# Hexacopter camera drone

## Who it is for
- Small film, inspection and rescue-training teams, who buy from our catalogue and do their own repairs.
- They need steady thermal and low-light pictures from a machine that one person can carry and set up.

## Goals and targets
- Flight: 21 minutes with the camera, at an average draw of 670 W from 22.2 V.
- Take-off mass with camera and batteries: 4,250 g.
- Payload: 1.6 kg under the body, for cameras other than ours.
- View: endless turning, and tilting from straight down to 20° above the horizon. No part of the aircraft may cross the line of sight in flight.
- Carrying: with propellers off, it fits a case 600 × 500 × 520 mm inside.
- Setting up, changing batteries and taking off the camera need no tools.

## Conditions
- Dry weather, 0 to 40 °C.
- Lands on paving and mown grass. Flat landings reach 3 g at full payload.

## Must fit
- Our battery packs: 22.2 V, 4,000 mAh, 32 A, 150 × 43 × 35 mm, 490 g, XT60 plugs.
- Payload plates with four 4.3 mm holes at 80 × 70 mm.
- Control on 2.4 GHz, video on 5.8 GHz.

## Volume and cost
- 1,000 a year.
- Build cost of about €1,500, camera included. Processes and suppliers are open.

## Design

## What 21 minutes and 1.6 kg ask for
670 W for 0.35 h is 235 Wh. A pack holds 22.2 V × 4 Ah = 89 Wh, so two last 16 minutes and three last 24. Three packs weigh 1,470 g, over a third of the mass allowed.

I size for about 4.9 kg, since the affordable body below is heavier than the brief asks. Each rotor then lifts 8 N in hover. With 1.6 kg replacing the roughly 0.4 kg camera and post, take-off mass is 6.1 kg, or 60 N. Six rotors at 22 N give 132 N, which leaves enough to climb and steer.

A 3 g landing at 6.1 kg puts 90 N on each of two legs.

## The main choices

| Question | Chosen | Alternative | Why it loses |
|---|---|---|---|
| Rotor size | 440 mm, 460 mm from the centre | 300 mm | Hover power rises by 440/300, from about 480 to 700 W |
| Arms | Fold down | Fold sideways | The motor is 282 mm from its fold and the next fold is 178 mm away, so arms would lie across each other |
| Landing legs | Swing up | Fixed | The struts would stand beside the camera and cross its view |
| Body shells | Moulded glass-filled nylon | Hand-laid carbon | Lighter, but hours of handwork on each of 1,000 bodies don't fit €1,500 |

Hover takes 0.19 N m × 314 rad/s × 6 = 358 W at the shafts, or about 480 W from the packs at an assumed 75% efficiency. Neighbouring propeller tips pass about 18 mm apart.

## A fold that thrust presses shut
The fold pin lies 8.5 mm below the arm's axis. Thrust lifts the arm and so closes the joint's faces: 22 N × 282 mm over 20 mm is about 310 N on the 2.5 mm pin. A hand-turned M25 × 1 collar holds the arm against its own weight and shocks, and a greased O-ring keeps the collar from shaking loose. Three motor wires pass through a 10 mm bore.

The inner half of the fold runs 52 mm into the body as a spar. Thrust puts 22 N × 286 mm = 6.3 N m on it, about 160 N at the inner end of its bed and 180 N at the outer. Ribs in both shells hold it, and the glued shells work as one closed section.

## Propellers on by a quarter turn
Each propeller carries a bayonet that drops into a hub on the motor. Drive torque seats the lugs, and a sprung button stops them turning back. Clockwise and anticlockwise locks differ in pilot and lug size, so neither propeller enters the wrong hub.

## Legs that lock without their motors
A small gear motor turns an M4 screw, whose nut swings the leg through 63°. With the leg down, the ground's 90 N acts 140 mm from the pivot and the nut's pins 16.4 mm from it: 770 N. The leg's slot then lies only 13° off the screw, so the pins wedge against the case. Even without friction, 770 × sin 13° = 170 N reaches the screw, whose 3.6° thread doesn't run back.

The struts are 300 mm long, so the ball clears the ground by 41 mm as it tilts. A body 25 mm lower would leave 16 mm, which is little on grass. Each further 25 mm would bring the raised legs about 1° nearer the view.

## Torque on each axis

| Axis | Needs | Has |
|---|---|---|
| Rotor | 0.19 N m hover, 0.52 at full throttle | 0.35 rated, 0.65 peak; two 684 bearings |
| Leg | 70 g at 331 mm and 28 g at 170 mm: 0.27 N m | 37 N on 9.5 mm: 0.35 N m; thrust bearing behind the screw |
| Tilt, roll | 0.2 kg held 1 mm off the axis: 2 N mm | 20 N mm; two MR106 bearings in each motor |
| Pan | Friction and acceleration only, as its axis is upright | 40 N mm; two 6700 bearings |

Two brass weights balance the camera ball. A slip ring lets pan turn endlessly.

## Hanging the payload
The payload plate hangs from a spider that stands on eight rubber balls above two rails. The rubber is pushed, not pulled, and if a ball tears, the spider still lies on the rails. At 300 g each the balls carry 2.4 kg. The camera's own four dampers do hang in tension, so a pin through each catches a torn one. The camera slides off a rail once its latch is pressed.

## Packs, heat and leads
The packs slide side by side into a sheet channel from a rear hatch, and a belt holds them. A fan moves 8 m³/h through the body. Losses of 42 W warm that air by 16 K, to 56 °C on a 40 °C day. Such packs mustn't pass 60 °C, so a thin lead joins each pack's thermistor to the power board, and the flight controller starts to land at 57 °C. The brief names no thermistor in its packs, so the buyer must confirm it; a pack without one needs one taped on. The flight controller also lands when 20% is left, which it tells from the packs' voltage; a discharge at 670 W must show at what voltage.

Each pack has a 40 A fuse and each speed controller a 30 A one. The satellite receiver and compass stand in a turret, away from the power wires. Control aerials hang in the nose; the video aerial is in the ball.

## Materials and processes at 1,000 a year

| Pieces | Material | Process and what it asks |
|---|---|---|
| Shells, T-fittings, propellers, camera post and mount | PA6-GF30 | Moulded; even walls, draft |
| Tub, hatch, gimbal housings, ball | PC-ABS | Moulded; tough against knocks |
| Turret and cap | ASA | Moulded; stands sunlight |
| Deck, tray, rails, spider, plates | 5052-H32 | Laser-cut from three sheet gauges, some bent; no tool to pay for |
| Fold halves, collars, hubs, motor mounts | 6061-T6 | Turned or milled, anodised |
| Leg cases and yokes | 7075-T6 | Milled, hard-anodised, since pins slide in them |
| Pan arm, roll fork | 6061-T6 | One extruded flat with a wire groove, bent |
| Lead nuts, balance weights | Brass | Sawn and drilled |
| Arms, struts | Carbon tube | Bought, cut and drilled |

Motors, speed controllers, bearings, camera module, dampers and connectors are bought.

## Building and mending it
1. Lay the inner fold halves into the lower shell and glue on the upper one with its turret.
2. Pin on the arms and thread their wires one by one.
3. Plug the arms into the deck while it hangs below the body, then screw it on.
4. Fit tray, leg drives, posts, fan and switch to the tub, plug in its leads from below and screw it on.
5. Add packs, hatch, payload frame, lower legs and camera. Propellers come last.

An arm, leg or motor can be replaced without opening the glued shells.

## Check

| Target | Verdict |
|---|---|
| 21 min at 670 W | Missed: 235 of 266 Wh leaves only 12% in the packs. The flight controller lands it with 20% left, after 19 min; 21 min needs an average of about 610 W, to be flown, or else 293 Wh in larger packs, which the buyer must decide |
| 4,250 g | Missed: estimated at 4,880 g, because of nylon shells and blades and aluminium plates. These weigh roughly 800 g together, so carbon can't save the 630 g over, and stiffer arms add more. Will the buyer take that? |
| 1.6 kg payload | Missed until the arms are stiffer: with this load the rotors hover inside the arms' bending mode. Thrust is enough on paper: 132 N for 60 N. The dampers are good for 2.4 kg if the load is centred, but a 3 g landing presses 4.8 kg on them: their squeeze must be worked out, and firmer balls chosen if they bottom |
| View | Met in hover: 120° down, 45° up, endless pan; raised legs stay about 24° above the horizon and rotors about 27°. Missed in fast flight: a lean beyond about 4° can dip a leg into a view 20° up. The flight controller must therefore cap the lean at 3.5° while the view is that high, and lower the view first if wind needs more; this rule isn't in the model yet |
| Case | Met: about 530 × 415 × 486 mm, side arms at 83° because they meet the lowered legs |
| No tools | Met: collars, bayonets, hatch magnets, latch, thumb nuts |
| 0 to 40 °C | To be tested; 56 °C air leaves the packs little margin, so the flight controller reads their thermistors and starts to land at 57 °C, which may shorten flights on the hottest days; if it does, the fan must move more air. Cold packs give less, so the flight time at 0 °C has to be measured too |
| 3 g flat landing | To be tested, and also on one skid end and on mown grass, where the ball has 41 mm |
| Packs, payload plates, radio bands | Met in size and band: 105 mm of packs in a 107 mm channel, M4 studs at 80 × 70 mm, 2.4 and 5.8 GHz. The packs' 32 A isn't shown: at full throttle 0.52 N m × 524 rad/s × 6 at 75% takes 98 A, or 33 A each, so the flight controller must cap the total at 96 A |
| €1,500 | Not costed, which must be done before release; served by moulded shells, flat laser-cut parts, one extrusion for two arms and bought tube |

Weak spots:
- The arms' first bending mode is estimated at 53 to 60 Hz. Hover is at 50 Hz, so rotors pass through it in a climb. It needs measuring on a prototype, and so does how much of the bending lies in the tube and how much in the fold. With 1.6 kg they hover at 56 Hz, inside it, so stiffer arms must lift the mode to about 75 Hz. That takes up to (75/53)² = 2 times the stiffness: stiffer carbon and, if the fold gives too much, a larger fold, which costs mass. Hard climbs still pass through it, but a higher mode would near the two blades' beat, 100 Hz in hover.
- Below the fuses' 40 A, nothing stops one pack feeding another, so the three are charged and fitted as a set. A mixed set can catch fire, so each pack needs an ideal diode on the power board. The diodes also block the current of braking rotors, so the board needs a voltage clamp too. What six rotors return when they brake together has to be measured before the clamp can be sized; until then this protection is missed.

The model that follows still lacks the stiffer arms, the diodes with their clamp, and the caps on lean and current. Its release waits for these, for the costing, the dampers' squeeze and the tests named above, for the discharge that sets the landing voltage, and for the buyer's answers on mass and on the packs' size and thermistors.

design.py (build123d, millimetres) builds the pieces and their assembly, and ends with product, the parts list, where each made piece names the folder of its shop programs. Its other words: bodies: what moves as one, the first standing still; joins: how the copies of a body hold; joints: a tree, each at 0 in the pose drawn; stops: copies that meet at the end of a range; loops: pins that close a linkage; couples: gears, screws, belts and cables; springs: their two ends; cables: drawn only; order: each copy with the way it comes from, and how far; show: about six seconds of the product at work; limbs: a latch, tab or flap that bends as part of its piece; carries: the load of its use; yearly: how many are made in a year; spec: the ratings, loads, sizes and flows of such a product; drives: what moves each axis; tools: tool points with their payload; balances: it walks, flies, swims or balances. Part 1 of 4:

FILE: design.py
"""Hexacopter camera drone: six folding arms, two retracting legs, ball camera in a three-axis gimbal."""
import functools
import math

from build123d import *


# ---- Layout
ARMS, ROTOR_R, ARM_Z = 6, 460, 384
SHEET_THIN, SHEET_MID, SHEET_THICK = 1.21, 1.52, 1.9
DRAFT, SHUT_OFF = 1, 3  # degrees; the edge of a window leans further, since steel shuts on steel there
CLEAR = {2: 2.2, 2.2: 2.4, 2.5: 2.7, 2.9: 3.2, 3: 3.2, 4: 4.3}
PILOT = {2.2: 1.75, 2.9: 2.35}
BOSS_D = 5
PIN_GRIP, LEAD_IN = 0.02, 0.5  # a dowel's hole is reamed so much under its size; chamfer at the mouth of a socket

SHELL_WALL = 1.6
DOME_A, DOME_B, DOME_H, DOME_N = 108, 150, 46, 2.4
BOWL_H, RIM_LIP = 18, 1.2
STUB_END, STUB_D, STUB_BORE, STUB_SEAT, STUB_SCREW_R = 174, 21, 18, 159, 169
SIDE_STUB = (82, 30, 16.5, 6.2)  # root radius; flare sideways, upward, downward
END_STUB = (116, 21, 14, 5.2)
STUB_BLEND = 7
SADDLE_R, SADDLE_W, SADDLE_T = (125, 140), 30, 1.3  # ribs in both shells that bed the hinge roots, which in turn locate the shells on each other
GATE_RIB, GATE_IN, GATES = (4, 2), 3.8, 3  # short ribs inside the lower shell's rim carry its gates, so far in from the edge and clear of the glued face
BAY_W, BAY_L, BAY_R = 114, 216, 32  # service opening over the deck
LIGHT_D = 5  # status light in the tail
TURRET_Y, TURRET_SEAT, TURRET_D, TURRET_H, TURRET_WALL = -72, 30, 55.2, 60, 1.5
BEAD_D, BEAD_Z, BEAD_TILT = 66, 39, 9.5
TURRET_SCREW_R, TURRET_RIB_H = 18, 52
TURRET_GATE_R, WELL_HOLE = 6.5, 20  # the turret's gate stands free in the hole in its well's floor
CAP_D, CAP_RIM, CAP_H, CAP_Z = 65, 8, 19, 467

# ---- Tub, z = 0 under its floor
TUB_A, TUB_B, TUB_H, TUB_TAPER = 81, 139, 56, 11.3
TUB_SIDE_R, TUB_END_R, TUB_CORNER_R, TUB_WALL, TUB_FLOOR = 1200, 260, 42, 1.6, 2
TUB_Z = ARM_Z - BOWL_H - TUB_H
TUB_LIP_H, SCALLOP_D, SCALLOP_IN = 2, 4.8, 1.6
TUB_SCREW_HOLE = 2.6  # tub and lower shell shrink unlike, so the holes of both are drilled in jigs of one pattern
SCALLOP_FRONT_X, SCALLOP_SIDE_Y = (-63, -34, 0, 34, 63), (-50, 50, 104)
TAIL_Y, TAIL_LEAN = 113, 9  # flat tail that carries the hatch
DOOR_W, SILL_H = 108, 4.5
HATCH_W, HATCH_H, HATCH_T, HATCH_OPEN = 113, 52.5, 2.2, 100
HATCH_RIB, HATCH_RIB_Y = (102, 1.4, 5), (14, 30, 46)
HATCH_AXIS_OUT, HATCH_AXIS_Z, KNUCKLE_R, KNUCKLE_L, KNUCKLE_X, HATCH_PIN_D = 3, 2.7, 2.6, 6, 24, 2
HATCH_KNUCKLE_X, HATCH_GRIP, HATCH_PIN_HOLE = KNUCKLE_X - KNUCKLE_L / 2 - 0.3, (3, 14, 13), HATCH_PIN_D + 0.1
OUTLET, OUTLET_PITCH, OUTLETS = (3, 11), 6, 7  # the cooling air leaves through four such rows of slots in the hatch
MAGNET, MAGNET_UP, MAGNET_GAP = (15, 3, 2), 53, 0.2  # two, face to face, so far up the tail: about 6 N
LEAD_HOLE, LEAD_AT = 8, (-11, -108)
FAN_W, FAN_H, FAN_BORE, FAN_SCREW, FAN_AT, INLET_W, INLET_PITCH = 40, 10, 38, 16, (18, -100), 3.4, 5  # 40 mm fan on a grille in the floor
SWITCH_AT, SWITCH_BODY, SWITCH_SCREW, SLIDER_W, SWITCH_TRAVEL = (-29, -98), (11.5, 6, 5), 7.5, 3, 3  # main switch in the floor

# ---- Inside the body, all
DECK_W, DECK_L, DECK_R, DECK_SCREWS = 136, 230, 40, (62.5, 25)
DECK_Z = ARM_Z - BOWL_H
ESC_SIZE, ESC_SIDE_R, ESC_END_R = (40, 24, 7), 35, 68
PHASE_X, PHASE_PITCH, PHASE_PIN, PHASE_SLEEVE = 16.5, 5.5, (3.5, 5), (4.6, 9)  # 3.5 mm bullet sockets in a speed controller's top
STACK, STACK_REAR, STANDOFF_H, BOBBIN_H, BOARD_T, BOARD_CORNER = 20, (22, 79), 12, 10, 1.6, 3
POWER_W, POWER_FRONT, POWER_REAR, FLIGHT_W = 68, -80, 106, 52
POWER_Z = DECK_Z + STANDOFF_H
FLIGHT_Z = POWER_Z + BOARD_T + BOBBIN_H
SOCKET_SIZE, SOCKET_PINS, SOCKET_Y, SOCKET_PITCH, PLUG_GRIP = (8.2, 16, 15), 7.2, 94, 28, 14  # XT60, with 20 mm for the fingers between the plugs
RECEIVER_SIZE, RECEIVER_AT, ANTENNA_D, ANTENNA_L, ANTENNA_X = (30, 20, 5), (0, -96), 4, 38, 30
PACK_SIZE, PACK_PLAY, GLIDE, PACK_PAD = (35, 150, 43), 1.2, (14, 140, 2), (104, 24, 6)
LINER = (104, 140, 0.25)  # film on the glides, between the cells and the screw heads and leads under them
BELT_W, BELT_T, BELT_Z, BELT_BAR = 12, 1, 6.5, 5
TRAY_WALL_H, TRAY_WALL_Y, TRAY_STOP_X, TRAY_STOP_W, TRAY_STOP_H, TRAY_LANE_X = 21, 68, 30, 14, 14, 17
TRAY_Z = TUB_Z + TUB_FLOOR
PACK_Z = TRAY_Z + SHEET_MID + GLIDE[2] + LINER[2]

# ---- Arm fold, x = 0 where the halves meet
FOLD_R, THREAD_D, THREAD_PITCH, WIRE_BORE = 182, 25, 1, 10
THREAD_L = FOLD_R - STUB_END
ROOT_PLUG_D, ROOT_PLUG_L, ROOT_BORE, ROOT_BORE_END = 17.9, 52, 14, -18  # the plug runs through the stub as a spar
ROOT_TAIL_BORE, ROOT_TAIL_L = 15.5, 24  # its inner end carries little bending and is drilled wider
ROOT_MOUTH, KNUCKLE_MOUTH = 1, 0.6  # chamfers over which the wires slide as the arm folds
FOLD_PIN_D, FOLD_PIN_L, FOLD_PIN_X, FOLD_PIN_Z = 2.5, 12, -3.7, -8.5  # pressed to the floor of its hole, 0.9 clear of the collar's thread at each end
PIN_MOUTH, PIN_VENT = 3, 1.5
TONGUE_W, TONGUE_R, FORK_GAP, FORK_DEPTH, HEEL_R = 6, 2.8, 6.1, 7.2, 4
HEEL_Z = FOLD_PIN_Z + FOLD_PIN_X
SEAT_D, HEAD_D, HEAD_L, HEAD_LAND, WAIST_D, WAIST_END, ARM_PLUG_D, ARM_PLUG_L = 23.6, 22.6, 13.5, 3, 15, 8, 16.9, 17
DRAG_RING, DRAG_X, DRAG_GROOVE = (20.1, 1.6), 10.5, 2.15  # greased O-ring, squeezed 12%: the collar turns by hand and can't shake loose
THREAD_CORE, RING_LEAD_IN = 23.9, 18  # the collar's thread passes 0.3 clear of the ring, and a cone of so many degrees (ISO 3601-2) leads it into the bore
COLLAR_D, COLLAR_L, COLLAR_GRIP, COLLAR_BORE, COLLAR_LIP_D, COLLAR_TRAVEL = 28, 21, 5, 22.9, 20.3, 5.5
TUBE_D, TUBE_WALL, TUBE_END_R, TUBE_SCREW_R = 20, 1.5, 431, 206
FOLD_FULL, FOLD_TO_LEG = 90, 83  # every fold goes to 90, but the side arms meet the lowered legs first

# ---- Motor mount, origin on the rotor axis at the arm's height
RING_D, RING_BORE, RING_Z0, RING_Z1 = 50, 44, -6.5, -1
LOBE_R, LOBE_AT = 3.2, 25.3
STRAP_X, STRAP_W, STRAP_SCREW_Y, STRAP_EAR_Z, STRAP_HALF, STRAP_FLAT, STRAP_BEND_R = (-34, -49), 8, 15, 3.5, 19, 1.3, 1.25
RAIL_IN, RAIL_OUT, RAIL_BOSS_R, CLAMP_GAP, MOUNT_FILLET = 10.3, 14.5, 3.4, 0.5, 2.1  # the screws draw the upper straps' ears down over the gap
RAIL_RISE_X, RAIL_STEP_X, STEP_FILLET, WIRE_NOTCH = -24, -27, 3.05, 15  # rails and ring overlap between two rounded steps, 6.5 mm deep at the least
MOTOR_PLATE_D, MOTOR_PCD = 36, 25
MOTOR_D, MOTOR_H, MOTOR_BASE_D, MOTOR_SKIRT, MOTOR_SHOULDER, MOTOR_SPOKES = 48.5, 29, 35, 10.8, 22.5, 10
MOUNT_TILT, MOUNT_RISE, STRAP_HOLE = 3, 1.5, 3.6  # each rotor leans toward the body
MOUNT = Pos(0, 0, MOUNT_RISE) * Rot(0, -MOUNT_TILT, 0)

# ---- Propeller lock, z = 0 on the motor's bell
HUB_D, HUB_H, HUB_FLOOR, HUB_LEDGE, HUB_SCREW, HUB_REGISTER = 28, 9, 1.5, 7, 4.9, 0.8
# Keyed by hand (1 anticlockwise): the clockwise pilot is too thick for the other bore, the anticlockwise lugs are too long for the other gate
HUB_BORE, LUG_R = {1: 19, -1: 20}, {1: 12, -1: 11.3}
NOTCH_W, NOTCH_DEPTH, NOTCH_H = 4, 0.9, 4
LUG_W, WING_R, LOCK_PLAY, LOCK_FIT, LOCK_CORNER = 4.4, 12.5, 0.1, 0.03, 1.25
BAYONET_Z0, BAYONET_Z1, BAYONET_SLOT, LUG_H = 4.6, 9.05, 1.2, 2.35
WING_H, STEM_D, BUTTON_TOP, BUTTON_PUSH, SPRING_BORE, SPRING_L = 2.8, 6, 18.5, 1.4, 4.2, 13
PROP_SCREW_X, PROP_BORE, PAD_D, PAD_T, PROP_PLATE = 7, 8.5, 26, 4, (21, 12)  # bell, hub, bayonet and propeller are piloted in each other: 0.04 off the axis at most
# radius, chord, leading edge ahead of the axis, blade angle, height of the leading edge, thickness
BLADE = [(7, 19, 9.5, 0, 0, 3.4), (11, 19, 9.5, 0.2, 0, 3.4), (17, 19, 9.5, 1.2, 0.1, 3.3), (25, 19.5, 10, 5, 0.6, 3.2), (33, 25, 11.5, 12, 1.6, 3.1), (39, 33, 13, 16, 2.4, 3), (47, 38, 14.5, 16.5, 3, 3),
         (62, 40, 15.5, 15.5, 3.6, 2.9), (85, 40, 16, 13.5, 4.2, 2.7), (115, 37, 15, 11.5, 4.4, 2.4), (145, 33, 13.5, 10, 4.5, 2.1),
         (175, 27, 11, 8.5, 4.4, 1.8), (198, 21, 8, 7.5, 4.2, 1.5), (212, 14.5, 4.5, 7, 3.8, 1.35), (218, 8.5, 1.5, 7, 3.5, 1.25), (220, 4, -1, 7, 3.2, 1.2)]
BLADE_LAND, BLADE_CAMBER, BLADE_STATIONS = 0.85, 0.04, [0, 0.04, 0.15, 0.33, 0.55, 0.78, 1]

# ---- Leg, origin on its pivot
PIVOT_X, PIVOT_Z, PIVOT_D, LEG_ANGLE, LEG_SWING = 80, 314, 4, 25, 63
CASE_W, CASE_GAP, CASE_TOP, CASE_BOTTOM, CASE_END, CASE_FORK = 30, 22.2, -2, -17, -72, -22
CASE_HOLLOW, CASE_HOLLOW_X = (29, 11, 6.8), -50.5  # a pocket in each side
CASE_SCREWS = [(x, y) for x in (-32.5, -68.5) for y in (-11, 11)]
SCREW_Z, SCREW_HUB_D, SCREW_HUB_X0, SCREW_HUB_X1, SCREW_TIP, SCREW_PITCH = -11, 7, -32, -25, 10.3, 0.7
THRUST_BEARING, THRUST_WALL = (3, 8, 3.5), 2  # F3-8M: bore, outside, height
GEAR_FACE = SCREW_HUB_X0 - THRUST_BEARING[2] - THRUST_WALL
NUT_PIN_D, NUT_PIN_L, NUT_L, NUT_W, NUT_H, SLOT_PLAY = 5, 12, 10, 14, 8, 0.05  # the pins lie level with the screw, so that it is only pulled and pushed
# Down-lock: with the leg down, the yoke's slot lies 13 degrees off the screw. The nut's pins then wedge between slot and guide, which locks by friction,
SLOT_OFFSET, LOCK_ANGLE = 7.5, 13
NUT_X, NUT_UP = [(SLOT_OFFSET + SCREW_Z * math.cos(a)) / math.sin(a) for a in map(math.radians, (LOCK_ANGLE, LOCK_ANGLE + LEG_SWING))]
YOKE_W, YOKE_GAP, YOKE_BOSS_R, LEVER_TIP_R, YOKE_FILLET = 22, 14.3, 5, 5.5, 3.3
TIE_L, TIE_WINDOW = 32, (14, 12)
SOCKET_W, SOCKET_TOP, SOCKET_END, SOCKET_FLOOR, SOCKET_BOLT, SOCKET_CHAMFER, SOCKET_SLIT = 25, 17, 44, 20, 34, 4, 1.5
STRUT_D, STRUT_WALL, SKID_D, SKID_WALL, SKID_L = 20, 1, 16, 0.8, 392
TEE_WALL, TEE_H, TEE_HALF, TEE_GAP, TEE_STRUT_BOLT, TEE_SKID_BOLT, TEE_STRUT_PAD, TEE_SKID_PAD = 2, 35, 26, 0.2, 27, 19, 13.6, 11.1
FOAM_D, FOAM_L, FOAM_DEPTH, FOAM_BORE = 28, 42, 32, 14.5
LEG_L = (PIVOT_Z - FOAM_D / 2) / math.cos(math.radians(LEG_ANGLE))

# ---- Payload frame
POST_X, POST_Y, POST_H, POST_D, POST_WAIST = 55.5, 97, 27.5, 7.5, 4.6
POST_NECK = 5  # it passes the tub's floor and bears on the tray, so the screw clamps no plastic
RAIL_Z = TUB_Z - POST_H - SHEET_THICK
RAIL_W, RAIL_SLOT = 22, (96, 14)
DAMPERS, DAMPER_D, DAMPER_GAP, DAMPER_NECK, DAMPER_EYE_R = [(82, 94), (99, 84)], 14.5, 9.5, 8, 8.5
SPIDER_Z = RAIL_Z + SHEET_THICK + DAMPER_GAP
THUMB_X, THUMB_Y, SPACER_H, SPIDER_HOLE = 40, 35, 5, 62
ADAPTER_Z = SPIDER_Z - SPACER_H - SHEET_THICK
PLUG_SIZE, PLUG_AT = (21, 14, 15), (-6, -62)

# ---- Gimbal
FOOT_Z, FOOT_H, MOUNT_H, GUARD_Z, GUARD_H, BASE_H, GIMBAL_WALL = 199, 7, 6.8, 172, 18.5, 12, 1.5
MOUNT_Z = FOOT_Z - MOUNT_H - 0.2
COLUMN = [(18.5, 7), (15.9, 22), (14.1, 40), (13.3, 60), (12.8, ADAPTER_Z - FOOT_Z)]  # radius, height over the foot's rim
COLUMN_SCREW_R, CABLE_HOLE, CABLE_BUSH_D, PAN_LEAD_Y, PAN_LEAD_SLOT = 8.6, 8, 10.2, 17.5, (8, 3.4)  # the leads' plugs pass these holes
EAR_X, EAR_Y, EAR_R, WAIST_X, EAR_PROUD, BASE_INSET = 30, (-25, 38), 9, 28, 4.5, 1.7
MOUNT_FRONT = EAR_Y[0] - EAR_R + EAR_PROUD
SLIDE_SCREWS, GUARD_SCREWS, DRIVER_D = [(x, y) for x in (-14, 14) for y in (-20, 33)], [(15, -21.5), (-15, 34.5)], 6
SLIDE_W, SLIDE_FRONT, SLIDE_REAR, SLIDE_Z, SLIDE_TRAVEL = 44, -27.9, 38, 195.6, 75  # the rail on which the gimbal slides in from the front
HOOK_Y, HOOK_REACH, CONTACT_Y, CONTACT_BLOCK, CONTACT_PADS = (-12, 24), 3, 14, (16, 5, 4), (18, 8, 1.2)
LATCH_ROOT, LATCH_TIP, LATCH_PUSH, LATCH_ROOM, BARB_W, BARB_Y, BARB_CATCH = -6, -36, 4, 3, 8, -22, 1  # a springy tongue in the mount's floor
KEEPER_D, KEEPER_HEAD, KEEPER_PLAY = 2, 8, 1.5  # anti-drop pins through the dampers
GIMBAL_BOARD, GIMBAL_BOARD_Y, GIMBAL_BOARD_H, GIMBAL_BOARD_SCREWS = (46, 48), 6.5, 7.5, [(-19, -13.5), (19, 26.5)]
GUARD_WINDOW, GUARD_WINDOW_Y = (40, 36, 3), 9.5  # the board's tall parts and its supply plug stand in it
LATCH_W, LATCH_OUT, BOB_D, BOB_NECK = 17, 3, 12, 6
BASE_Z = GUARD_Z - BASE_H
PAN_D, PAN_SKIRT, PAN_H, PAN_SCREW, BELL_SEAM = 44, 18, 30.5, 8, 4
BALL_Z, BALL_R, BALL_FLAT, BALL_WALL, BALL_EYE, BALL_POSE = 84.5, 36, 28.3, 1.5, 29, 5
NOSE_Y, NOSE_W, NOSE_H, CHIN_R, CHIN_Z, CHIN_W = -38, 43, 32, 43.6, -37.6, 32
LENS_X, LENS_D, THERMAL_X, THERMAL_D = 5.5, 23, -13, 10.5
BALL_SCREW_Z, CHASSIS_SCREW_Z, CHASSIS_Y, CHASSIS_H, MODULE_SCREW_Z = 28, 20.5, -16, 20, 8
SMALL_D, SMALL_H, SMALL_SCREW = 28, 14, 5  # roll and tilt motors
FORK_X, FORK_Y, FORK_T, FORK_H, FORK_BEND, FORK_TIP = 29.5, 46, 4, 16, 18, -12.5
PAN_ARM_T, PAN_ARM_W, PAN_ARM_BEND, PAN_ARM_TIP, GROOVE_W, GROOVE_DEPTH, WIRE_HOLE = 4, 16, 23, 9, 4, 1.8, 4.5
ROLL_Y = FORK_Y + FORK_T + SMALL_H
PAN_ARM_TOP = BASE_Z - PAN_H - BALL_Z
SIDE_CAP_X, SIDE_CAP_L, SIDE_CAP_D, SIDE_CAP_TIP = 29, 13, 44, 19
TILT_DOWN, TILT_UP, ROLL_SWING, STOP_PIN, STOP_R, STOP_EYE = 120, 45, 40, (2, 8), 8, 9  # the pin runs in the front half's eye and meets the back half's
BUSH_BORE, VENT_SIZE, VENT_PITCH, VENTS = 3.7, (20, 1.5), 4.5, 5
ROLL_STOP_PIN, ROLL_STOP_AT = (2, 18), (4.5, 16.8)  # two pins in the pan arm meet the fork's bow at 44 degrees
# Brass weights on the chassis' left cheek put the mass about 1 mm from the tilt axis and 0.5 from the roll axis: thickness, from y, to y
OUTER_WEIGHT, INNER_WEIGHT, WEIGHT_SCREW = (6, 8.5, 23.5), (6, 10, 28), (17, 5)
VIDEO_SIZE, VIDEO_Y = (14, 24, 6), 21  # its memory card stands in the middle vent
PEG_D, PEGS = 2.5, [(-9.5, 0), (10, 5), (10, -5)]

UP = (Align.CENTER, Align.CENTER, Align.MIN)
DOWN = (Align.CENTER, Align.CENTER, Align.MAX)
CUT = Mode.SUBTRACT


def sin(degrees):
    return math.sin(math.radians(degrees))


def cos(degrees):
    return math.cos(math.radians(degrees))


def tan(degrees):
    return math.tan(math.radians(degrees))


def polar(r, count, start=0):
    return [(r * cos(start + 360 * k / count), r * sin(start + 360 * k / count)) for k in range(count)]


def corners(x, y):
    return [(i * x, j * y) for i in (-1, 1) for j in (-1, 1)]


def rod(a, b, d):
    """A cylinder from a to b."""
    return Solid.make_cylinder(d / 2, (Vector(b) - Vector(a)).length, Plane(a, z_dir=Vector(b) - Vector(a)))


def pin(a, b, d, draft=DRAFT):
    """A drafted boss or core pin: d across at its tip b, thicker toward its root a."""
    length = (Vector(b) - Vector(a)).length
    return Solid.make_cone(d / 2 + length * tan(draft), d / 2, length, Plane(a, z_dir=Vector(b) - Vector(a)))


def countersink(mouth, inward, d):
    """The lead-in of a hole."""
    return Solid.make_cone(d / 2 + LEAD_IN, d / 2 - LEAD_IN, 2 * LEAD_IN, Plane(mouth, z_dir=inward))


def box(x0, x1, y0, y1, z0, z1):
    return Solid.make_box(x1 - x0, y1 - y0, z1 - z0, Plane((x0, y0, z0)))


def rectangle(x, y, z, width, length):
    """A level face, centred on a point."""
    return Face.make_rect(width, length, Plane((x, y, z)))


def turned(profile, axis=Axis.Z):
    """The solid of a closed (radius, position) outline about Z or X."""
    points = [(r, 0, s) if axis == Axis.Z else (s, r, 0) for r, s in profile]
    return Solid.revolve(Face(Wire.make_polygon(points)), 360, axis)


def oval_points(a, b, n):
    """Points of a plan with half sizes a and b; n = 2 is an ellipse, more is fuller."""
    return [Vector(a * c, b * s) * (abs(c) ** n + abs(s) ** n) ** (-1 / n) for c, s in polar(1, 48, -90)]


def loop(points, z):
    return Wire([Edge.make_spline([(p.X, p.Y, z) for p in points], periodic=True, parameters=list(range(len(points) + 1)))])


def inside_corners(part):
    """The sharp edges along which two faces of a solid meet in a hollow."""
    sides = {}
    for face in part.faces():
        for edge in face.edges():
            sides.setdefault(edge, []).append(face.normal_at(edge @ 0.5))
    return ShapeList(edge for edge, normals in sides.items() if normals[0].cross(normals[-1]).dot(edge % 0.5) < -sin(15))


def lying_at(edges, z):
    """Those of the edges that lie flat at a height."""
    return edges.filter_by(lambda e: all(abs((e @ t).Z - z) < 0.01 for t in (0, 0.5, 1)))


def blend(sketch, radius):
    """The face of a sketch with its inside corners rounded; a negative radius rounds the outside ones."""
    return Face(sketch.face().outer_wire().offset_2d(radius).offset_2d(-radius))


# ======== Body
def dome(inset=0.0):
    a, b, h = DOME_A - inset, DOME_B - inset, DOME_H - inset
    return Solid.make_loft([loop(oval_points(a * cos(t), b * cos(t), DOME_N), h * sin(t)) for t in (0, 8, 17, 26, 36, 46, 56, 66, 76, 82, 87)])


def tub_plan(inset=0.0):
    """The tub's rim: bowed sides and ends, joined by round corners."""
    side, end = Vector(TUB_A - TUB_SIDE_R, 0), Vector(0, TUB_B - TUB_END_R)
    p, q, apart = TUB_SIDE_R - TUB_CORNER_R, TUB_END_R - TUB_CORNER_R, (end - side).length
    along, way = (p * p - q * q + apart * apart) / (2 * apart), (end - side).normalized()
    corner = side + way * along + Vector(-way.Y, way.X) * math.sqrt(p * p - along * along)
    u, v = (corner - side).normalized(), (corner - end).normalized()
    a, m, b = (corner + d * (TUB_CORNER_R - inset) for d in (u, (u + v).normalized(), v))
    edges = [Edge.make_three_point_arc(*[(i * c.X, j * c.Y) for c in (a, m, b)]) for i, j in corners(1, 1)]
    for i in (-1, 1):
        edges.append(Edge.make_three_point_arc((i * a.X, -a.Y), (i * (TUB_A - inset), 0), (i * a.X, a.Y)))
        edges.append(Edge.make_three_point_arc((-b.X, i * b.Y), (0, i * (TUB_B - inset)), (b.X, i * b.Y)))
    return Wire.combine(edges)[0]


def crossing(wire, start, way):
    """Where a ray from inside leaves a closed plan."""
    return Vector(wire.closest_points(Edge.make_line(start, Vector(start) + Vector(way).normalized() * 300))[0])


def bowl(inset=0.0):
    """The underside, which curls in from the dome's edge to the tub's rim."""
    edge, rim, rows = oval_points(DOME_A, DOME_B, DOME_N), tub_plan(-RIM_LIP), []
    reach = [p.length - crossing(rim, (0, 0), p).length for p in edge]
    for k in range(6):
        t = k / 5 * (1 - inset / BOWL_H)
        rows.append(loop([p - p.normalized() * (d * t * t + 1.1 * inset * math.hypot(1, 2 * d * t / BOWL_H)) for p, d in zip(edge, reach)], -BOWL_H * t))
    return Solid.make_loft(rows)


def stub(shape, side, inset=0.0):
    """Half of a flared arm stub along X, above (side 1) or below (side -1) the arms' axes."""
    root, wide, up, down = shape
    end = STUB_END if inset < SHELL_WALL else STUB_SEAT
    sections = []
    for k in range(9):
        x = root + (end - root) * k / 8
        t = max(STUB_SCREW_R - x, 0) / (STUB_SCREW_R - root)
        half = STUB_D / 2 - inset * (0.8 + 0.5 * t)
        rise = up * t ** 2.3 if side > 0 else down * t * t * (3 - 2 * t)
        w, h = half + wide * t ** 3, side * (half + rise)
        arc = Edge.make_bezier((x, w, 0), (x, w, 2 * h), (x, -w, 2 * h), (x, -w, 0), weights=[1, 1 / 3, 1 / 3, 1])
        sections.append(Wire([arc, Edge.make_line((x, -w, 0), (x, w, 0))]))
    return Solid.make_loft(sections)


@functools.cache
def hull(side, inset=0.0):
    """The dome or the bowl with its six stubs, solid."""
    core = dome(inset) if side > 0 else bowl(inset)
    whole = core.fuse(*[stub(END_STUB if k % 3 else SIDE_STUB, side, inset).rotate(Axis.Z, 360 * k / ARMS) for k in range(ARMS)])
    if inset:
        return whole
    roots = [e for e in whole.edges() if e.length > 30 and e.bounding_box().size.Z > 5 and abs(e.center().X) > 5 and math.hypot(e.center().X, e.center().Y) < DOME_B]
    return whole.fillet(STUB_BLEND, roots)


def stub_bores():
    return [rod((x * (STUB_SEAT - 1), y * (STUB_SEAT - 1), 0), (x * (STUB_END + 1), y * (STUB_END + 1), 0), STUB_BORE) for x, y in polar(1, ARMS)]


def stub_holes(side):
    return [rod((x, y, 0), (x, y, side * STUB_D), CLEAR[2.5]) for x, y in polar(STUB_SCREW_R, ARMS)]


def saddles(side):
    """Drafted ribs across each stub, with a half-round bed for the hinge root."""
    ribs = []
    for r in SADDLE_R:
        face = rectangle(r, 0, -side, SADDLE_T, SADDLE_W)
        rib = Solid.extrude_taper(face if side > 0 else -face, (0, 0, side * 30), -0.6) - rod((r - 3, 0, 0), (r + 3, 0, 0), STUB_BORE)
        ribs += [rib.rotate(Axis.Z, 360 * k / ARMS) for k in range(ARMS)]
    return ribs


def on_saddle(edge):
    p = edge @ 0.5
    return any(abs(p.X * c + p.Y * s - r) < SADDLE_T and abs(p.Y * c - p.X * s) < SADDLE_W / 2 + 1 for c, s in polar(1, ARMS) for r in SADDLE_R)


def gate_places():
    """Level planes inside the lower shell's rim, x pointing outward, half way between stubs."""
    edge = oval_points(DOME_A, DOME_B, DOME_N)
    return [Plane(p - p.normalized() * GATE_IN, x_dir=p, z_dir=(0, 0, 1)) for p in edge[::len(edge) // GATES]]


def gate_ribs():
    length, width = GATE_RIB
    face = -rectangle((length - width) / 2, 0, 0, length, width)
    return [place.location * Solid.extrude_taper(face, (0, 0, -BOWL_H), -0.6) for place in gate_places()]


def light_hole():
    return rod((0, DOME_B - 4, 0), (0, DOME_B + 1, 0), LIGHT_D + 0.1)


def turret_bead():
    """The flared rim in which the turret stands; it leans with the dome."""
    r = BEAD_D / 2
    bead = Pos(0, TURRET_Y, BEAD_Z) * Rot(BEAD_TILT, 0, 0) * turned([(0, -2.2), (r + 0.6, -2.2), (r - 0.8, 1.2), (r - 3, 3), (0, 3)])
    return bead.split(Plane.XY.offset(DOME_H - 0.1), Keep.BOTTOM)


def turret_well(grow=0.0):
    return pin((0, TURRET_Y, DOME_H + 4), (0, TURRET_Y, TURRET_SEAT - grow), TURRET_D + 0.5 + 2 * grow)


def on_well(edge):
    return math.hypot((edge @ 0.5).X, (edge @ 0.5).Y - TURRET_Y) < TURRET_D / 2 + 1.5 * SHELL_WALL


@functools.cache
def make_upper_shell():
    with BuildPart() as room:
        add(hull(1, SHELL_WALL))
        add(turret_well(SHELL_WALL), mode=CUT)
        add(saddles(1), mode=CUT)
    with BuildPart() as shell:
        add(hull(1))
        add(turret_bead())
        add(room.part, mode=CUT)
        add([turret_well(), light_hole(), *stub_bores()], mode=CUT)
        fillet(inside_corners(shell.part).filter_by(on_well), SHELL_WALL / 2)
        fillet(inside_corners(shell.part).filter_by(on_saddle), SHELL_WALL / 4)
        add(stub_holes(1), mode=CUT)
        with Locations((0, TURRET_Y, TURRET_SEAT)):
            Cylinder(WELL_HOLE / 2, 6, mode=CUT)
            with Locations(*polar(TURRET_SCREW_R, 3, 90)):
                Cylinder(CLEAR[2.2] / 2, 6, mode=CUT)
    return shell.part


@functools.cache
def tub_screws():
    line = tub_plan(SCALLOP_IN)
    spots = [crossing(line, (x, 0), (0, -1)) for x in SCALLOP_FRONT_X] + [crossing(line, (0, y), (i, 0)) for y in SCALLOP_SIDE_Y for i in (-1, 1)]
    return [(p.X, p.Y) for p in spots]


@functools.cache
def make_lower_shell(drilled=True):
    floor, top = -BOWL_H + 0.5, -BOWL_H + 8
    screws = tub_screws() + corners(*DECK_SCREWS)
    with BuildPart() as room:
        add(hull(-1, SHELL_WALL))
        add(saddles(-1), mode=CUT)
        add(gate_ribs(), mode=CUT)
    with BuildPart() as shell:
        add(hull(-1))
        add(room.part, mode=CUT)
        hollows = inside_corners(shell.part).filter_by(lambda edge: edge.length > SADDLE_W / 2)
        fillet(hollows.filter_by(on_saddle) + lying_at(hollows, SHELL_WALL - BOWL_H), SHELL_WALL / 2)
        add([pin((x, y, floor), (x, y, top), BOSS_D - 0.4) for x, y in screws])
        add(catch_lug())
        with BuildSketch(Plane.XY.offset(-BOWL_H - 1)):
            RectangleRounded(BAY_W, BAY_L, BAY_R)
        extrude(amount=4, mode=CUT)
        add([light_hole(), *stub_bores()], mode=CUT)
        add(stub_holes(-1), mode=CUT)
        add([rod((x, y, -BOWL_H - 1), (x, y, top + 0.1), PILOT[2.2]) for x, y in (screws if drilled else corners(*DECK_SCREWS))], mode=CUT)
    return shell.part


def tail_plane(out=0.0):
    """The tub's flat tail: x across, y up the slope, z outward."""
    return Plane((0, TAIL_Y, 0), x_dir=(-1, 0, 0), z_dir=(0, cos(TAIL_LEAN), -sin(TAIL_LEAN))).offset(out)


def catch_lug():
    """It hangs from the lower shell into the top of the door, and holds one magnet."""
    (w, h, t), tail = MAGNET, Plane(Pos(0, 0, TUB_Z - ARM_Z) * tail_plane(-MAGNET_GAP).location)
    foot = tail.from_local_coords((0, MAGNET_UP - h / 2, 0))
    with BuildPart() as lug:
        with BuildSketch(Plane.XY.offset(-BOWL_H + 0.5)):
            with Locations((0, foot.Y)):
                Rectangle(w + 4, 8)
        extrude(amount=foot.Z + BOWL_H - 0.5, taper=DRAFT)
        split(bisect_by=tail, keep=Keep.BOTTOM)
        add(tail.location * box(-w / 2 - 0.1, w / 2 + 0.1, MAGNET_UP - h - 2, MAGNET_UP + h / 2, -t, 1), mode=CUT)
    return lug.part


def hatch_axis():
    return tail_plane(HATCH_AXIS_OUT).from_local_coords((0, (HATCH_AXIS_Z + HATCH_AXIS_OUT * sin(TAIL_LEAN)) / cos(TAIL_LEAN), 0))


def tub_body(inset=0.0, floor=0.0, top=TUB_H):
    rim = Face(tub_plan(inset + (TUB_H - top) * tan(TUB_TAPER))).moved(Pos(0, 0, top))
    rim = rim if rim.normal_at().Z < 0 else -rim
    return Solid.extrude_taper(rim, (0, 0, floor - top), TUB_TAPER).split(tail_plane(-inset), Keep.BOTTOM)


def scallops():
    return [pin((x, y, 20), (x, y, TUB_H - TUB_LIP_H), SCALLOP_D, 0.5) for x, y in tub_screws()]


def case_notches():
    """The actuators stand in these, and the tub's wall rests on them."""
    return [box(*sorted((i * (PIVOT_X + CASE_END - 0.3), i * PIVOT_X)), -CASE_W / 2 - 0.2, CASE_W / 2 + 0.2, -1, TUB_FLOOR) for i in (-1, 1)]


def knuckle_pins(d):
    axis = hatch_axis()
    return [rod((i * (KNUCKLE_X - KNUCKLE_L - 1), axis.Y, axis.Z), (i * (KNUCKLE_X + KNUCKLE_L + 1), axis.Y, axis.Z), d) for i in (-1, 1)]


def door_opening():
    half, y = DOOR_W / 2, TAIL_Y - 6
    return Solid.extrude(Face(Wire.make_polygon([(-half, y, SILL_H), (half, y, SILL_H), (half + 1, y, TUB_H + 1), (-half - 1, y, TUB_H + 1)])), (0, 20, 0))


def fan_spots(row):
    return [(FAN_AT[0] + i * FAN_SCREW, FAN_AT[1] + row * FAN_SCREW) for i in (-1, 1)]


def switch_screws():
    return [(SWITCH_AT[0] + i * SWITCH_SCREW, SWITCH_AT[1]) for i in (-1, 1)]


@functools.cache
def make_tub(drilled=True):
    axis = hatch_axis()
    with BuildPart() as room:
        add(tub_body(TUB_WALL, TUB_FLOOR, TUB_H + 1))
        tail_corners = room.faces().sort_by(Axis.Y)[-1].edges().filter_by(lambda e: e.bounding_box().size.Z > 1)
        fillet(lying_at(room.edges(), TUB_FLOOR) + tail_corners, TUB_WALL / 2)
        add([pin((x, y, 15), (x, y, TUB_H + 2), SCALLOP_D + 2.6, 0.5) for x, y in tub_screws()], mode=CUT)
    with BuildPart() as tub:
        add(tub_body())
        lip = Solid.extrude(Face(tub_plan(-RIM_LIP)).moved(Pos(0, 0, TUB_H)), (0, 0, -TUB_LIP_H))
        add(lip.split(tail_plane(-0.2), Keep.BOTTOM))
        fillet(lying_at(inside_corners(tub.part), TUB_H - TUB_LIP_H), TUB_WALL / 4)
        add(room.part, mode=CUT)
        add(scallops(), mode=CUT)
        if drilled:
            add([rod((x, y, TUB_H - 5), (x, y, TUB_H + 1), TUB_SCREW_HOLE) for x, y in tub_screws()], mode=CUT)
        add(door_opening(), mode=CUT)
        for x in (-KNUCKLE_X - KNUCKLE_L, KNUCKLE_X):
            with BuildSketch(Plane.YZ.offset(x)):
                with Locations((axis.Y, axis.Z)):
                    Circle(KNUCKLE_R)
                    Rectangle(HATCH_AXIS_OUT + 1, 3.4, align=(Align.MAX, Align.CENTER))
            extrude(amount=KNUCKLE_L)
        add(knuckle_pins(HATCH_PIN_HOLE), mode=CUT)
        add(case_notches(), mode=CUT)
        with Locations(*corners(POST_X, POST_Y)):
            Cylinder(POST_NECK / 2 + 0.15, 2 * TUB_FLOOR + 0.2, mode=CUT)
        with BuildSketch(Plane.XY.offset(-0.1)):
            with Locations(LEAD_AT):
                Circle(LEAD_HOLE / 2)
            for x in range(-3 * INLET_PITCH, 4 * INLET_PITCH, INLET_PITCH):  # the fan's grille
                with Locations((FAN_AT[0] + x, FAN_AT[1])):
                    SlotOverall(2 * math.sqrt((FAN_BORE / 2 - 0.5) ** 2 - x * x), INLET_W, rotation=90)
            with Locations(*fan_spots(1)):
                Circle(CLEAR[2.9] / 2)
            with Locations(SWITCH_AT):
                RectangleRounded(SLIDER_W + SWITCH_TRAVEL + 1, SLIDER_W + 1, 0.5)
            with Locations(*switch_screws()):
                Circle(CLEAR[2] / 2)
        extrude(amount=TUB_FLOOR + 0.2, mode=CUT)
        add([pin((x, y, TUB_FLOOR - 0.5), (x, y, TUB_FLOOR + 3), PILOT[2.9] - 0.3) for x, y in fan_spots(-1)])  # pegs for the fan
    return tub.part


def hatch_place():
    """The hatch's own frame in the tub's: origin on its hinge, y up the tail, z outward."""
    tail = tail_plane()
    return Plane(hatch_axis(), tail.x_dir, tail.z_dir).location


def hatch_magnet():
    """The middle of the magnet's face, in the hatch's frame."""
    return Plane(hatch_place()).to_local_coords(tail_plane().from_local_coords((0, MAGNET_UP, 0)))


def hatch_pocket():
    (w, h, t), at = MAGNET, hatch_magnet()
    return box(-w / 2 - 0.05, w / 2 + 0.05, at.Y - h / 2 - 0.05, at.Y + h / 2 + 0.05, at.Z - 1, at.Z + t)


def drafted_band(x, width, parting, y0=-10, y1=80):
    """A slab up the hatch, centred on x, that is widest on its parting and narrows both ways."""
    half, lean = width / 2, 15 * tan(DRAFT)
    corners_xz = [(-half, 0), (lean - half, -15), (half - lean, -15), (half, 0), (half - lean, 15), (lean - half, 15)]
    return Solid.extrude(Face(Wire.make_polygon([(x + u, y0, parting + w) for u, w in corners_xz])), (0, y1 - y0, 0))


@functools.cache
def make_hatch():
    back, top, magnet = -HATCH_AXIS_OUT, HATCH_H, hatch_magnet()
    rows = [(a + b) / 2 for a, b in zip(HATCH_RIB_Y, HATCH_RIB_Y[1:])]
    with BuildSketch(Plane.YZ) as knuckle:  # its heel stops the hatch on the sill
        Circle(KNUCKLE_R)
        Polygon((0, 0), (0, 2), (-2.6, 2), (-2.65, 0), align=None)
        Polygon((0, -2), (4, back + 0.5), (9, back + 0.5), (1.2, 2), align=None)
    with BuildPart() as hatch:
        with BuildSketch(Plane.XY.offset(back)):
            with Locations((0, (top + KNUCKLE_R + 0.8) / 2)):
                RectangleRounded(HATCH_W, top - KNUCKLE_R - 0.8, 3)
        extrude(amount=HATCH_T, taper=DRAFT)
        with BuildSketch(Plane.XY.offset(back)):
            with Locations(*[(0, y) for y in HATCH_RIB_Y]):
                Rectangle(*HATCH_RIB[:2])
        extrude(amount=-HATCH_RIB[2], taper=DRAFT)
        with BuildSketch(Plane.XY.offset(back + 1)):  # grip
            with Locations((0, rows[1])):
                RectangleRounded(*HATCH_GRIP[:2], 1)
        extrude(amount=HATCH_GRIP[2], taper=DRAFT)
        with BuildSketch(Plane.XY.offset(back + 1)):  # pad behind the magnet
            with Locations((0, magnet.Y)):
                RectangleRounded(MAGNET[0] + 4, MAGNET[1] + 2, 1)
        extrude(amount=MAGNET[2] + 0.6, taper=DRAFT)
        add(hatch_pocket(), mode=CUT)
        with BuildSketch(Plane.XY.offset(back)):
            with Locations(*[(i * (OUTLETS + 2) * OUTLET_PITCH / 2, y) for i in (-1, 1) for y in rows]), GridLocations(OUTLET_PITCH, 0, OUTLETS, 1):
                SlotOverall(*OUTLET[::-1], rotation=90)
        extrude(amount=HATCH_T, mode=CUT)
        for x in (-HATCH_KNUCKLE_X, HATCH_KNUCKLE_X):
            add(extrude(knuckle.sketch, HATCH_W, both=True, mode=Mode.PRIVATE) & drafted_band(x, KNUCKLE_L, 0))
        add(knuckle_bores(), mode=CUT)
    return hatch.part


def knuckle_bores():
    return [rod((i * (KNUCKLE_X - KNUCKLE_L - 1), 0, 0), (i * (KNUCKLE_X + 1), 0, 0), HATCH_PIN_D + 0.2) for i in (-1, 1)]


def turret_body(inset=0.0, top=TURRET_H):
    return pin((0, 0, top), (0, 0, inset), TURRET_D - 2 * inset, 0.6)


@functools.cache
def make_turret():
    inner = TURRET_D / 2 - TURRET_WALL
    with BuildPart() as turret:
        add(turret_body())
        add(turret_body(TURRET_WALL, TURRET_H + 1), mode=CUT)
        with BuildSketch(Plane.XY.offset(1)):  # ribs that carry the satellite receiver
            with PolarLocations(inner - 1.4, 4, 45):
                Rectangle(5, 2)
        extrude(amount=TURRET_RIB_H - 1, taper=0.55)
        add([pin((x, y, 1), (x, y, 7), BOSS_D) for x, y in polar(TURRET_SCREW_R, 3, 90)])
        fillet(inside_corners(turret.part), TURRET_WALL / 2)
        fillet(lying_at(turret.edges(), 0), 1.5 * TURRET_WALL)
        add([rod((x, y, -1), (x, y, 8), PILOT[2.2]) for x, y in polar(TURRET_SCREW_R, 3, 90)], mode=CUT)
        Cylinder(CABLE_HOLE / 2, 6, mode=CUT)
    return turret.part


CAP_BORE, CAP_SEAT, CAP_WALL = TURRET_D + 2 * TURRET_H * tan(0.6) + 0.2, ARM_Z + TURRET_SEAT + TURRET_H - CAP_Z, 2


@functools.cache
def make_turret_cap():
    r, bore = CAP_D / 2, CAP_BORE / 2
    with BuildPart() as cap:
        with BuildSketch(Plane.XZ):
            with BuildLine():
                ThreePointArc((bore + 1, 0), (r - 1, 3.4), (r, CAP_RIM))
                top = EllipticalCenterArc((0, CAP_RIM), r, CAP_H - CAP_RIM, start_angle=0, arc_size=87) @ 1
                roof = EllipticalCenterArc((0, CAP_SEAT), bore - 1, CAP_H - CAP_WALL - CAP_SEAT, start_angle=0, arc_size=87) @ 1
                Polyline(top, (0, top.Y), (0, roof.Y), roof)
                Polyline((bore - 1, CAP_SEAT), (bore, CAP_SEAT), (bore + 0.08, 0), (bore + 1, 0))
            make_face()
        revolve(axis=Axis.Z)
    return cap.part


def standoff_spots():
    return corners(STACK, STACK) + [(i * STACK_REAR[0], STACK_REAR[1]) for i in (-1, 1)]


def antenna_spots():
    return [(i * ANTENNA_X, RECEIVER_AT[1]) for i in (-1, 1)]


def deck_flat():
    with BuildSketch() as flat:
        RectangleRounded(DECK_W, DECK_L, DECK_R)
        with Locations((0, SOCKET_Y)):  # pack sockets reach down through this window
            RectangleRounded(2 * SOCKET_PITCH + 14, 21, 3, mode=CUT)
        with Locations((0, SOCKET_Y - 9)):  # service port
            RectangleRounded(34, 14, 3, mode=CUT)
        with Locations((0, -72)):  # the plugs of legs, gimbal, fan and switch are reached from below
            RectangleRounded(40, 24, 4, mode=CUT)
        with Locations((0, -35)):
            RectangleRounded(24, 40, 6, mode=CUT)
        with Locations((0, 44)):
            RectangleRounded(24, 58, 6, mode=CUT)
        with Locations(*corners(42, 24)):
            SlotOverall(28, 18, mode=CUT)
        with Locations(*corners(60, 52)):
            SlotOverall(36, 9, rotation=90, mode=CUT)
        with Locations(*corners(47, 93)):
            Circle(8, mode=CUT)
        with Locations(*standoff_spots()):
            Circle(CLEAR[3] / 2, mode=CUT)
        with Locations(*corners(*DECK_SCREWS)):
            Circle(CLEAR[2.2] / 2, mode=CUT)
        with Locations(*antenna_spots()):
            Circle(ANTENNA_D / 2 + 0.1, mode=CUT)
    return flat.sketch


def plate(flat, thickness):
    with BuildPart() as piece:
        extrude(flat, thickness)
    return piece.part


def make_deck():
    return plate(deck_flat(), SHEET_THIN)


def case_screw_spots():
    return [(i * (PIVOT_X + x), y) for i in (-1, 1) for x, y in CASE_SCREWS]


def tie_screw_spots():
    return [(x, y) for x, y in case_screw_spots() if abs(x) < TIE_L / 2]


TRAY_STOP_Y = -PACK_SIZE[1] / 2 + SHEET_MID  # where the bend of the packs' front stop begins
TRAY_INSIDE = 1.5 * PACK_SIZE[0] + PACK_PLAY
TRAY_WALL_X = TRAY_INSIDE - SHEET_MID  # and that of their side guides
BELT_SLOT = (2, BELT_W + 0.6)


def tray_stops():
    return [(i * TRAY_STOP_X, TRAY_STOP_W) for i in (-1, 0, 1)]


def tray_wall():
    """A side guide, seen from the side: x along the packs, y up from the tray's underside."""
    foot = 2 * SHEET_MID
    with BuildSketch() as wall:
        with Locations((0, foot)):
            Rectangle(2 * TRAY_WALL_Y, TRAY_WALL_H - foot, align=(Align.CENTER, Align.MIN))
        fillet(wall.vertices().group_by(Axis.Y)[-1], 3)
        with Locations(*[(x, 13) for x in (-42, -2, 36)]):
            SlotOverall(32, 9, mode=CUT)
        with Locations((TRAY_WALL_Y - BELT_BAR - BELT_SLOT[0] / 2, BELT_Z + BELT_W / 2)):
            RectangleRounded(*BELT_SLOT, 0.25, mode=CUT)
    return wall.sketch


def tray_floor():
    """The floor of the packs' channel, which also backs the leg actuators and the payload posts."""
    with BuildSketch() as flat:
        Rectangle(2 * TRAY_WALL_X, -2 * TRAY_STOP_Y - 6)
        for i, j in corners(1, 1):
            link((i * (TRAY_WALL_X - 6), j * (TRAY_WALL_Y - 4)), (i * (TRAY_WALL_X - 6), j * (POST_Y - 14)), 11)
            link((i * (TRAY_WALL_X - 6), j * (POST_Y - 14)), (i * POST_X, j * POST_Y), 10.9)
        for x, width in tray_stops():
            with Locations((x, TRAY_STOP_Y)):
                Rectangle(width, 10, align=(Align.CENTER, Align.MIN))
        with Locations(*corners(TRAY_LANE_X + 0.5, 41)):
            RectangleRounded(19, 46, 6, mode=CUT)
        with Locations((-TRAY_LANE_X, -8), (TRAY_LANE_X, -8)):  # leg motor leads
            RectangleRounded(5, 30, 2, mode=CUT)
        with Locations(*corners(POST_X, POST_Y)):
            Circle(CLEAR[3] / 2, mode=CUT)
        with Locations(*case_screw_spots()):
            Circle(CLEAR[2.5] / 2, mode=CUT)
    return flat.sketch


def make_battery_tray():
    t = SHEET_MID
    with BuildSketch() as bend:
        with Locations((0, 2 * t)):
            Circle(2 * t)
            Circle(t, mode=CUT)
            Rectangle(2 * t, 2 * t, align=Align.MAX, mode=Mode.INTERSECT)
    with BuildPart() as tray:
        extrude(tray_floor(), t)
        for x, width in tray_stops():
            extrude(Pos(x, TRAY_STOP_Y) * (Plane.YZ * bend.sketch), width / 2, both=True)
            add(box(x - width / 2, x + width / 2, TRAY_STOP_Y - 2 * t, TRAY_STOP_Y - t, 2 * t, TRAY_STOP_H))
        for i in (-1, 1):
            extrude(Plane((i * TRAY_WALL_X, 0, 0), x_dir=(-i, 0, 0), z_dir=(0, i, 0)) * bend.sketch, TRAY_WALL_Y, both=True)
            extrude(Plane.YZ.offset(i * (TRAY_INSIDE + t / 2)) * tray_wall(), t / 2, both=True)
    return tray.part

def leg_tie_flat():
    """Joins the actuators' undersides: with the tray above them it carries the legs' spreading moment."""
    with BuildSketch() as flat:
        RectangleRounded(TIE_L, CASE_W, 3)
        RectangleRounded(*TIE_WINDOW, 4, mode=CUT)
        with Locations(*tie_screw_spots()):
            Circle(CLEAR[2.5] / 2, mode=CUT)
    return flat.sketch


def make_leg_tie():
    return plate(leg_tie_flat(), SHEET_MID)


def board(width, y0, y1, *patterns):
    with BuildPart() as pcb:
        with BuildSketch():
            with Locations((0, (y0 + y1) / 2)):
                RectangleRounded(width, y1 - y0, BOARD_CORNER)
            for holes, d in patterns:
                with Locations(*holes):
                    Circle(d / 2, mode=CUT)
        extrude(amount=BOARD_T)
    return pcb.part


def esc_radius(k):
    return ESC_END_R if k % 3 else ESC_SIDE_R


def esc_pads(k):
    """Plus and minus on the power board for a speed controller, in its arm's frame."""
    return [(esc_radius(k) - ESC_SIZE[0] / 2 - 9, y) for y in (3.5, -3.5)]


def make_power_board():
    wires = [Vector(pad).rotate(Axis.Z, 360 * k / ARMS) for k in range(ARMS) for pad in esc_pads(k)]
    pins = [(i * SOCKET_PITCH, SOCKET_Y + j * SOCKET_PINS / 2) for i in (-1, 0, 1) for j in (-1, 1)]
    return board(POWER_W, POWER_FRONT, POWER_REAR, (standoff_spots(), CLEAR[3]), (wires, 2.15), (pins, 4.5))


def make_flight_controller():
    return board(FLIGHT_W, -FLIGHT_W / 2, FLIGHT_W / 2, (corners(STACK, STACK), CLEAR[3]))


def make_gimbal_board():
    return board(GIMBAL_BOARD[0], GIMBAL_BOARD_Y - GIMBAL_BOARD[1] / 2, GIMBAL_BOARD_Y + GIMBAL_BOARD[1] / 2, (GIMBAL_BOARD_SCREWS, CLEAR[2.2]))


# ======== Arm
ROOT_SCREW_X, ARM_SCREW_X = STUB_SCREW_R - FOLD_R, TUBE_SCREW_R - FOLD_R
TUBE_L = TUBE_END_R - FOLD_R - HEAD_L
COLLAR_END = COLLAR_L - COLLAR_GRIP


def root_profile():
    bore, wide, tail, plug, thread, end = WIRE_BORE / 2, ROOT_BORE / 2, ROOT_TAIL_BORE / 2, ROOT_PLUG_D / 2, THREAD_D / 2, -THREAD_L - ROOT_PLUG_L
    return [(bore + ROOT_MOUTH, 0), (thread - 0.7, 0), (thread, -0.7), (thread, -THREAD_L + 0.5), (thread - 0.5, -THREAD_L), (plug, -THREAD_L),
            (plug, end + 0.3), (plug - 0.3, end), (tail + 0.4, end), (tail, end + 0.4), (tail, end + ROOT_TAIL_L), (wide, end + ROOT_TAIL_L + (tail - wide) * tan(31)),
            (wide, ROOT_BORE_END), (bore, ROOT_BORE_END + (wide - bore) * tan(31)), (bore, -ROOT_MOUTH)]


def make_hinge_root():
    """The half of the fold that sits in the body's stub; M25 x 1 takes the collar."""
    with BuildPart() as root:
        add(turned(root_profile(), Axis.X))
        with BuildSketch(Plane.XY.offset(-THREAD_D / 2 - 1)):  # fork
            Rectangle(2 * FORK_DEPTH, FORK_GAP)
        extrude(amount=THREAD_D / 2 - 3, mode=CUT)
        with BuildSketch(Plane.XY.offset(-THREAD_D / 2 - 1)):  # its lead-in
            Polygon((-LEAD_IN, -FORK_GAP / 2), (0, -FORK_GAP / 2 - LEAD_IN), (0, FORK_GAP / 2 + LEAD_IN), (-LEAD_IN, FORK_GAP / 2), align=None)
        extrude(amount=THREAD_D / 2 - 2.5, mode=CUT)
        with BuildSketch(Plane.XZ):  # the heel is rounded, so that the arm swings past
            with Locations((-HEEL_R, HEEL_Z + HEEL_R)):
                Rectangle(2 * HEEL_R, 2 * HEEL_R, align=(Align.MIN, Align.MAX))
                Circle(HEEL_R, mode=CUT)
        extrude(amount=THREAD_D, both=True, mode=CUT)
        for start, d in ((-THREAD_D, PIN_VENT), (-FOLD_PIN_L / 2, FOLD_PIN_D - PIN_GRIP), (FOLD_PIN_L / 2 + 0.5, PIN_MOUTH)):
            add(rod((FOLD_PIN_X, start, FOLD_PIN_Z), (FOLD_PIN_X, THREAD_D, FOLD_PIN_Z), d), mode=CUT)
        add(rod((ROOT_SCREW_X, 0, -THREAD_D), (ROOT_SCREW_X, 0, THREAD_D), 2.5), mode=CUT)
    return root.part


def knuckle_profile(start=0.0):
    bore, seat, head, waist, plug, end = WIRE_BORE / 2, SEAT_D / 2, HEAD_D / 2, WAIST_D / 2, ARM_PLUG_D / 2, HEAD_L + ARM_PLUG_L
    return [(bore + KNUCKLE_MOUTH, start), (seat, start), (seat, HEAD_LAND), (waist, HEAD_LAND), (waist, WAIST_END), (head, WAIST_END),
            (head, HEAD_L - 0.3), (head - 0.3, HEAD_L), (plug, HEAD_L), (plug, end - 0.5), (plug - 0.5, end), (bore + KNUCKLE_MOUTH, end), (bore, end - KNUCKLE_MOUTH), (bore, start + KNUCKLE_MOUTH)]


def make_hinge_knuckle():
    """The half of the fold that sits in the arm's tube; the collar's lip presses its head against the root."""
    with BuildPart() as knuckle:
        add(turned(knuckle_profile(), Axis.X))
        with BuildSketch(Plane.XY):  # groove for the O-ring
            with Locations((DRAG_X, DRAG_RING[0] / 2)):
                Rectangle(DRAG_GROOVE, DRAG_GROOVE, align=(Align.CENTER, Align.MIN))
        revolve(axis=Axis.X, mode=CUT)
        with BuildSketch(Plane.XZ):  # tongue
            with Locations((FOLD_PIN_X, FOLD_PIN_Z)):
                Circle(TONGUE_R)
                Rectangle(-FOLD_PIN_X, 2 * TONGUE_R, align=(Align.MIN, Align.CENTER))
                Circle(FOLD_PIN_D / 2 + 0.015, mode=CUT)
        extrude(amount=TONGUE_W / 2, both=True)
        add(rod((ARM_SCREW_X, 0, -HEAD_D), (ARM_SCREW_X, 0, HEAD_D), 2.5), mode=CUT)
    return knuckle.part


COLLAR_THREAD_END, COLLAR_RELIEF = 1, 2.5
COLLAR_CONE_END = COLLAR_THREAD_END + COLLAR_RELIEF + (THREAD_CORE - COLLAR_BORE) / 2 / tan(RING_LEAD_IN)


def make_collar():
    r, thread, bore, lip = COLLAR_D / 2, THREAD_D / 2, COLLAR_BORE / 2, COLLAR_LIP_D / 2
    relief = COLLAR_THREAD_END + COLLAR_RELIEF
    with BuildPart() as collar:
        add(turned([(thread, -COLLAR_GRIP), (r - 0.5, -COLLAR_GRIP), (r, -COLLAR_GRIP + 0.5), (r, COLLAR_END - 1.2), (r - 1.2, COLLAR_END), (lip, COLLAR_END),
                    (lip, HEAD_L), (bore, HEAD_L), (bore, COLLAR_CONE_END), (THREAD_CORE / 2, relief), (thread + 0.1, relief), (thread + 0.1, COLLAR_THREAD_END), (thread, COLLAR_THREAD_END)], Axis.X))
    return collar.part


def tube(d, wall, length, holes):
    """A length of tube along X from 0, with cross holes (x, diameter, direction, through both walls)."""
    with BuildPart() as piece:
        with BuildSketch(Plane.YZ):
            Circle(d / 2)
            Circle(d / 2 - wall, mode=CUT)
        extrude(amount=length)
        for x, size, way, both in holes:
            add(rod(Vector(x, 0, 0) + Vector(way) * d, Vector(x, 0, 0) - Vector(way) * d * both, size), mode=CUT)
    return piece.part


ARM_TUBE_HOLES = [(ARM_SCREW_X - HEAD_L, CLEAR[2.5], (0, 0, 1), True), (ROTOR_R + STRAP_X[1] - FOLD_R - HEAD_L, PILOT[2.2] + 0.05, (0, 0, 1), False)]


def make_arm_tube():
    return tube(TUBE_D, TUBE_WALL, TUBE_L, ARM_TUBE_HOLES)


def strap_screws():
    return [(x, i * STRAP_SCREW_Y) for x in STRAP_X for i in (-1, 1)]


def mount_outline():
    with BuildSketch() as plan:
        Circle(RING_D / 2)
        with Locations(*polar(LOBE_AT, 4, 45)):
            Circle(LOBE_R)
        with Locations(*[(STRAP_X[1], i * (RAIL_IN + RAIL_OUT) / 2) for i in (-1, 1)]):
            Rectangle(-STRAP_X[1] - 15, RAIL_OUT - RAIL_IN, align=(Align.MIN, Align.CENTER))
        with Locations(*strap_screws()):
            Circle(RAIL_BOSS_R)
        with Locations(*[(STRAP_X[1], i * (RAIL_IN + STRAP_SCREW_Y) / 2) for i in (-1, 1)]):
            Rectangle(2 * RAIL_BOSS_R, STRAP_SCREW_Y - RAIL_IN)
    return blend(plan.sketch, MOUNT_FILLET)


RAIL_TOP = STRAP_EAR_Z - CLAMP_GAP


def rail_face(x, level):
    """The height at x of a face of the mount that lies level with the arm."""
    return (level - MOUNT_RISE) / cos(MOUNT_TILT) - x * tan(MOUNT_TILT)


def mount_side():
    """The mount from the side: the ring's level, and the rails' level behind it."""
    r, back, toe = STEP_FILLET, -RING_D - 10, RAIL_STEP_X - STEP_FILLET
    under, top = rail_face(toe, -STRAP_EAR_Z), rail_face(RAIL_RISE_X, RAIL_TOP)
    with BuildSketch(Plane.XZ) as side:
        Polygon((back, rail_face(back, -STRAP_EAR_Z)), (toe, under), (toe, RING_Z0), (RING_D, RING_Z0), (RING_D, RING_Z1), (RAIL_RISE_X + r, RING_Z1),
                (RAIL_RISE_X + r, top), (RAIL_RISE_X, top), (back, rail_face(back, RAIL_TOP)), align=None)
        with Locations((RAIL_RISE_X, RING_Z1)):
            RectangleRounded(20, 20, r, align=Align.MIN, mode=CUT)
        with Locations((RAIL_STEP_X, under)):
            RectangleRounded(10, 10, r, align=Align.MAX, mode=CUT)
    return side.sketch


def make_motor_mount():
    """A ring round the motor's base, with two rails that the straps clamp beside the tube."""
    with BuildPart() as mount:
        add(Solid.extrude(mount_outline().moved(Pos(0, 0, RING_Z0)), (0, 0, TUBE_D)))
        extrude(mount_side(), RING_D, both=True, mode=Mode.INTERSECT)
        add(box(-RING_D, 0, -WIRE_NOTCH / 2, WIRE_NOTCH / 2, RING_Z1, RING_D), mode=CUT)
        Cylinder(RING_BORE / 2, 20, mode=CUT)
        with Locations(*polar(LOBE_AT, 4, 45)):
            Cylinder(2.5 / 2, 20, mode=CUT)
        with Locations(*strap_screws()):
            Cylinder(STRAP_HOLE / 2, 20, mode=CUT)
    return mount.part


def strap_wrap():
    """Half the angle over which a strap lies on the tube."""
    outer = STRAP_BEND_R + SHEET_THIN
    return math.degrees(math.acos((STRAP_EAR_Z + outer) / math.hypot(TUBE_D / 2 + outer, STRAP_FLAT)) - math.atan2(STRAP_FLAT, TUBE_D / 2 + outer))


def strap_ear_start():
    return (TUBE_D / 2 + STRAP_BEND_R + SHEET_THIN) * sin(strap_wrap()) + STRAP_FLAT * cos(strap_wrap())
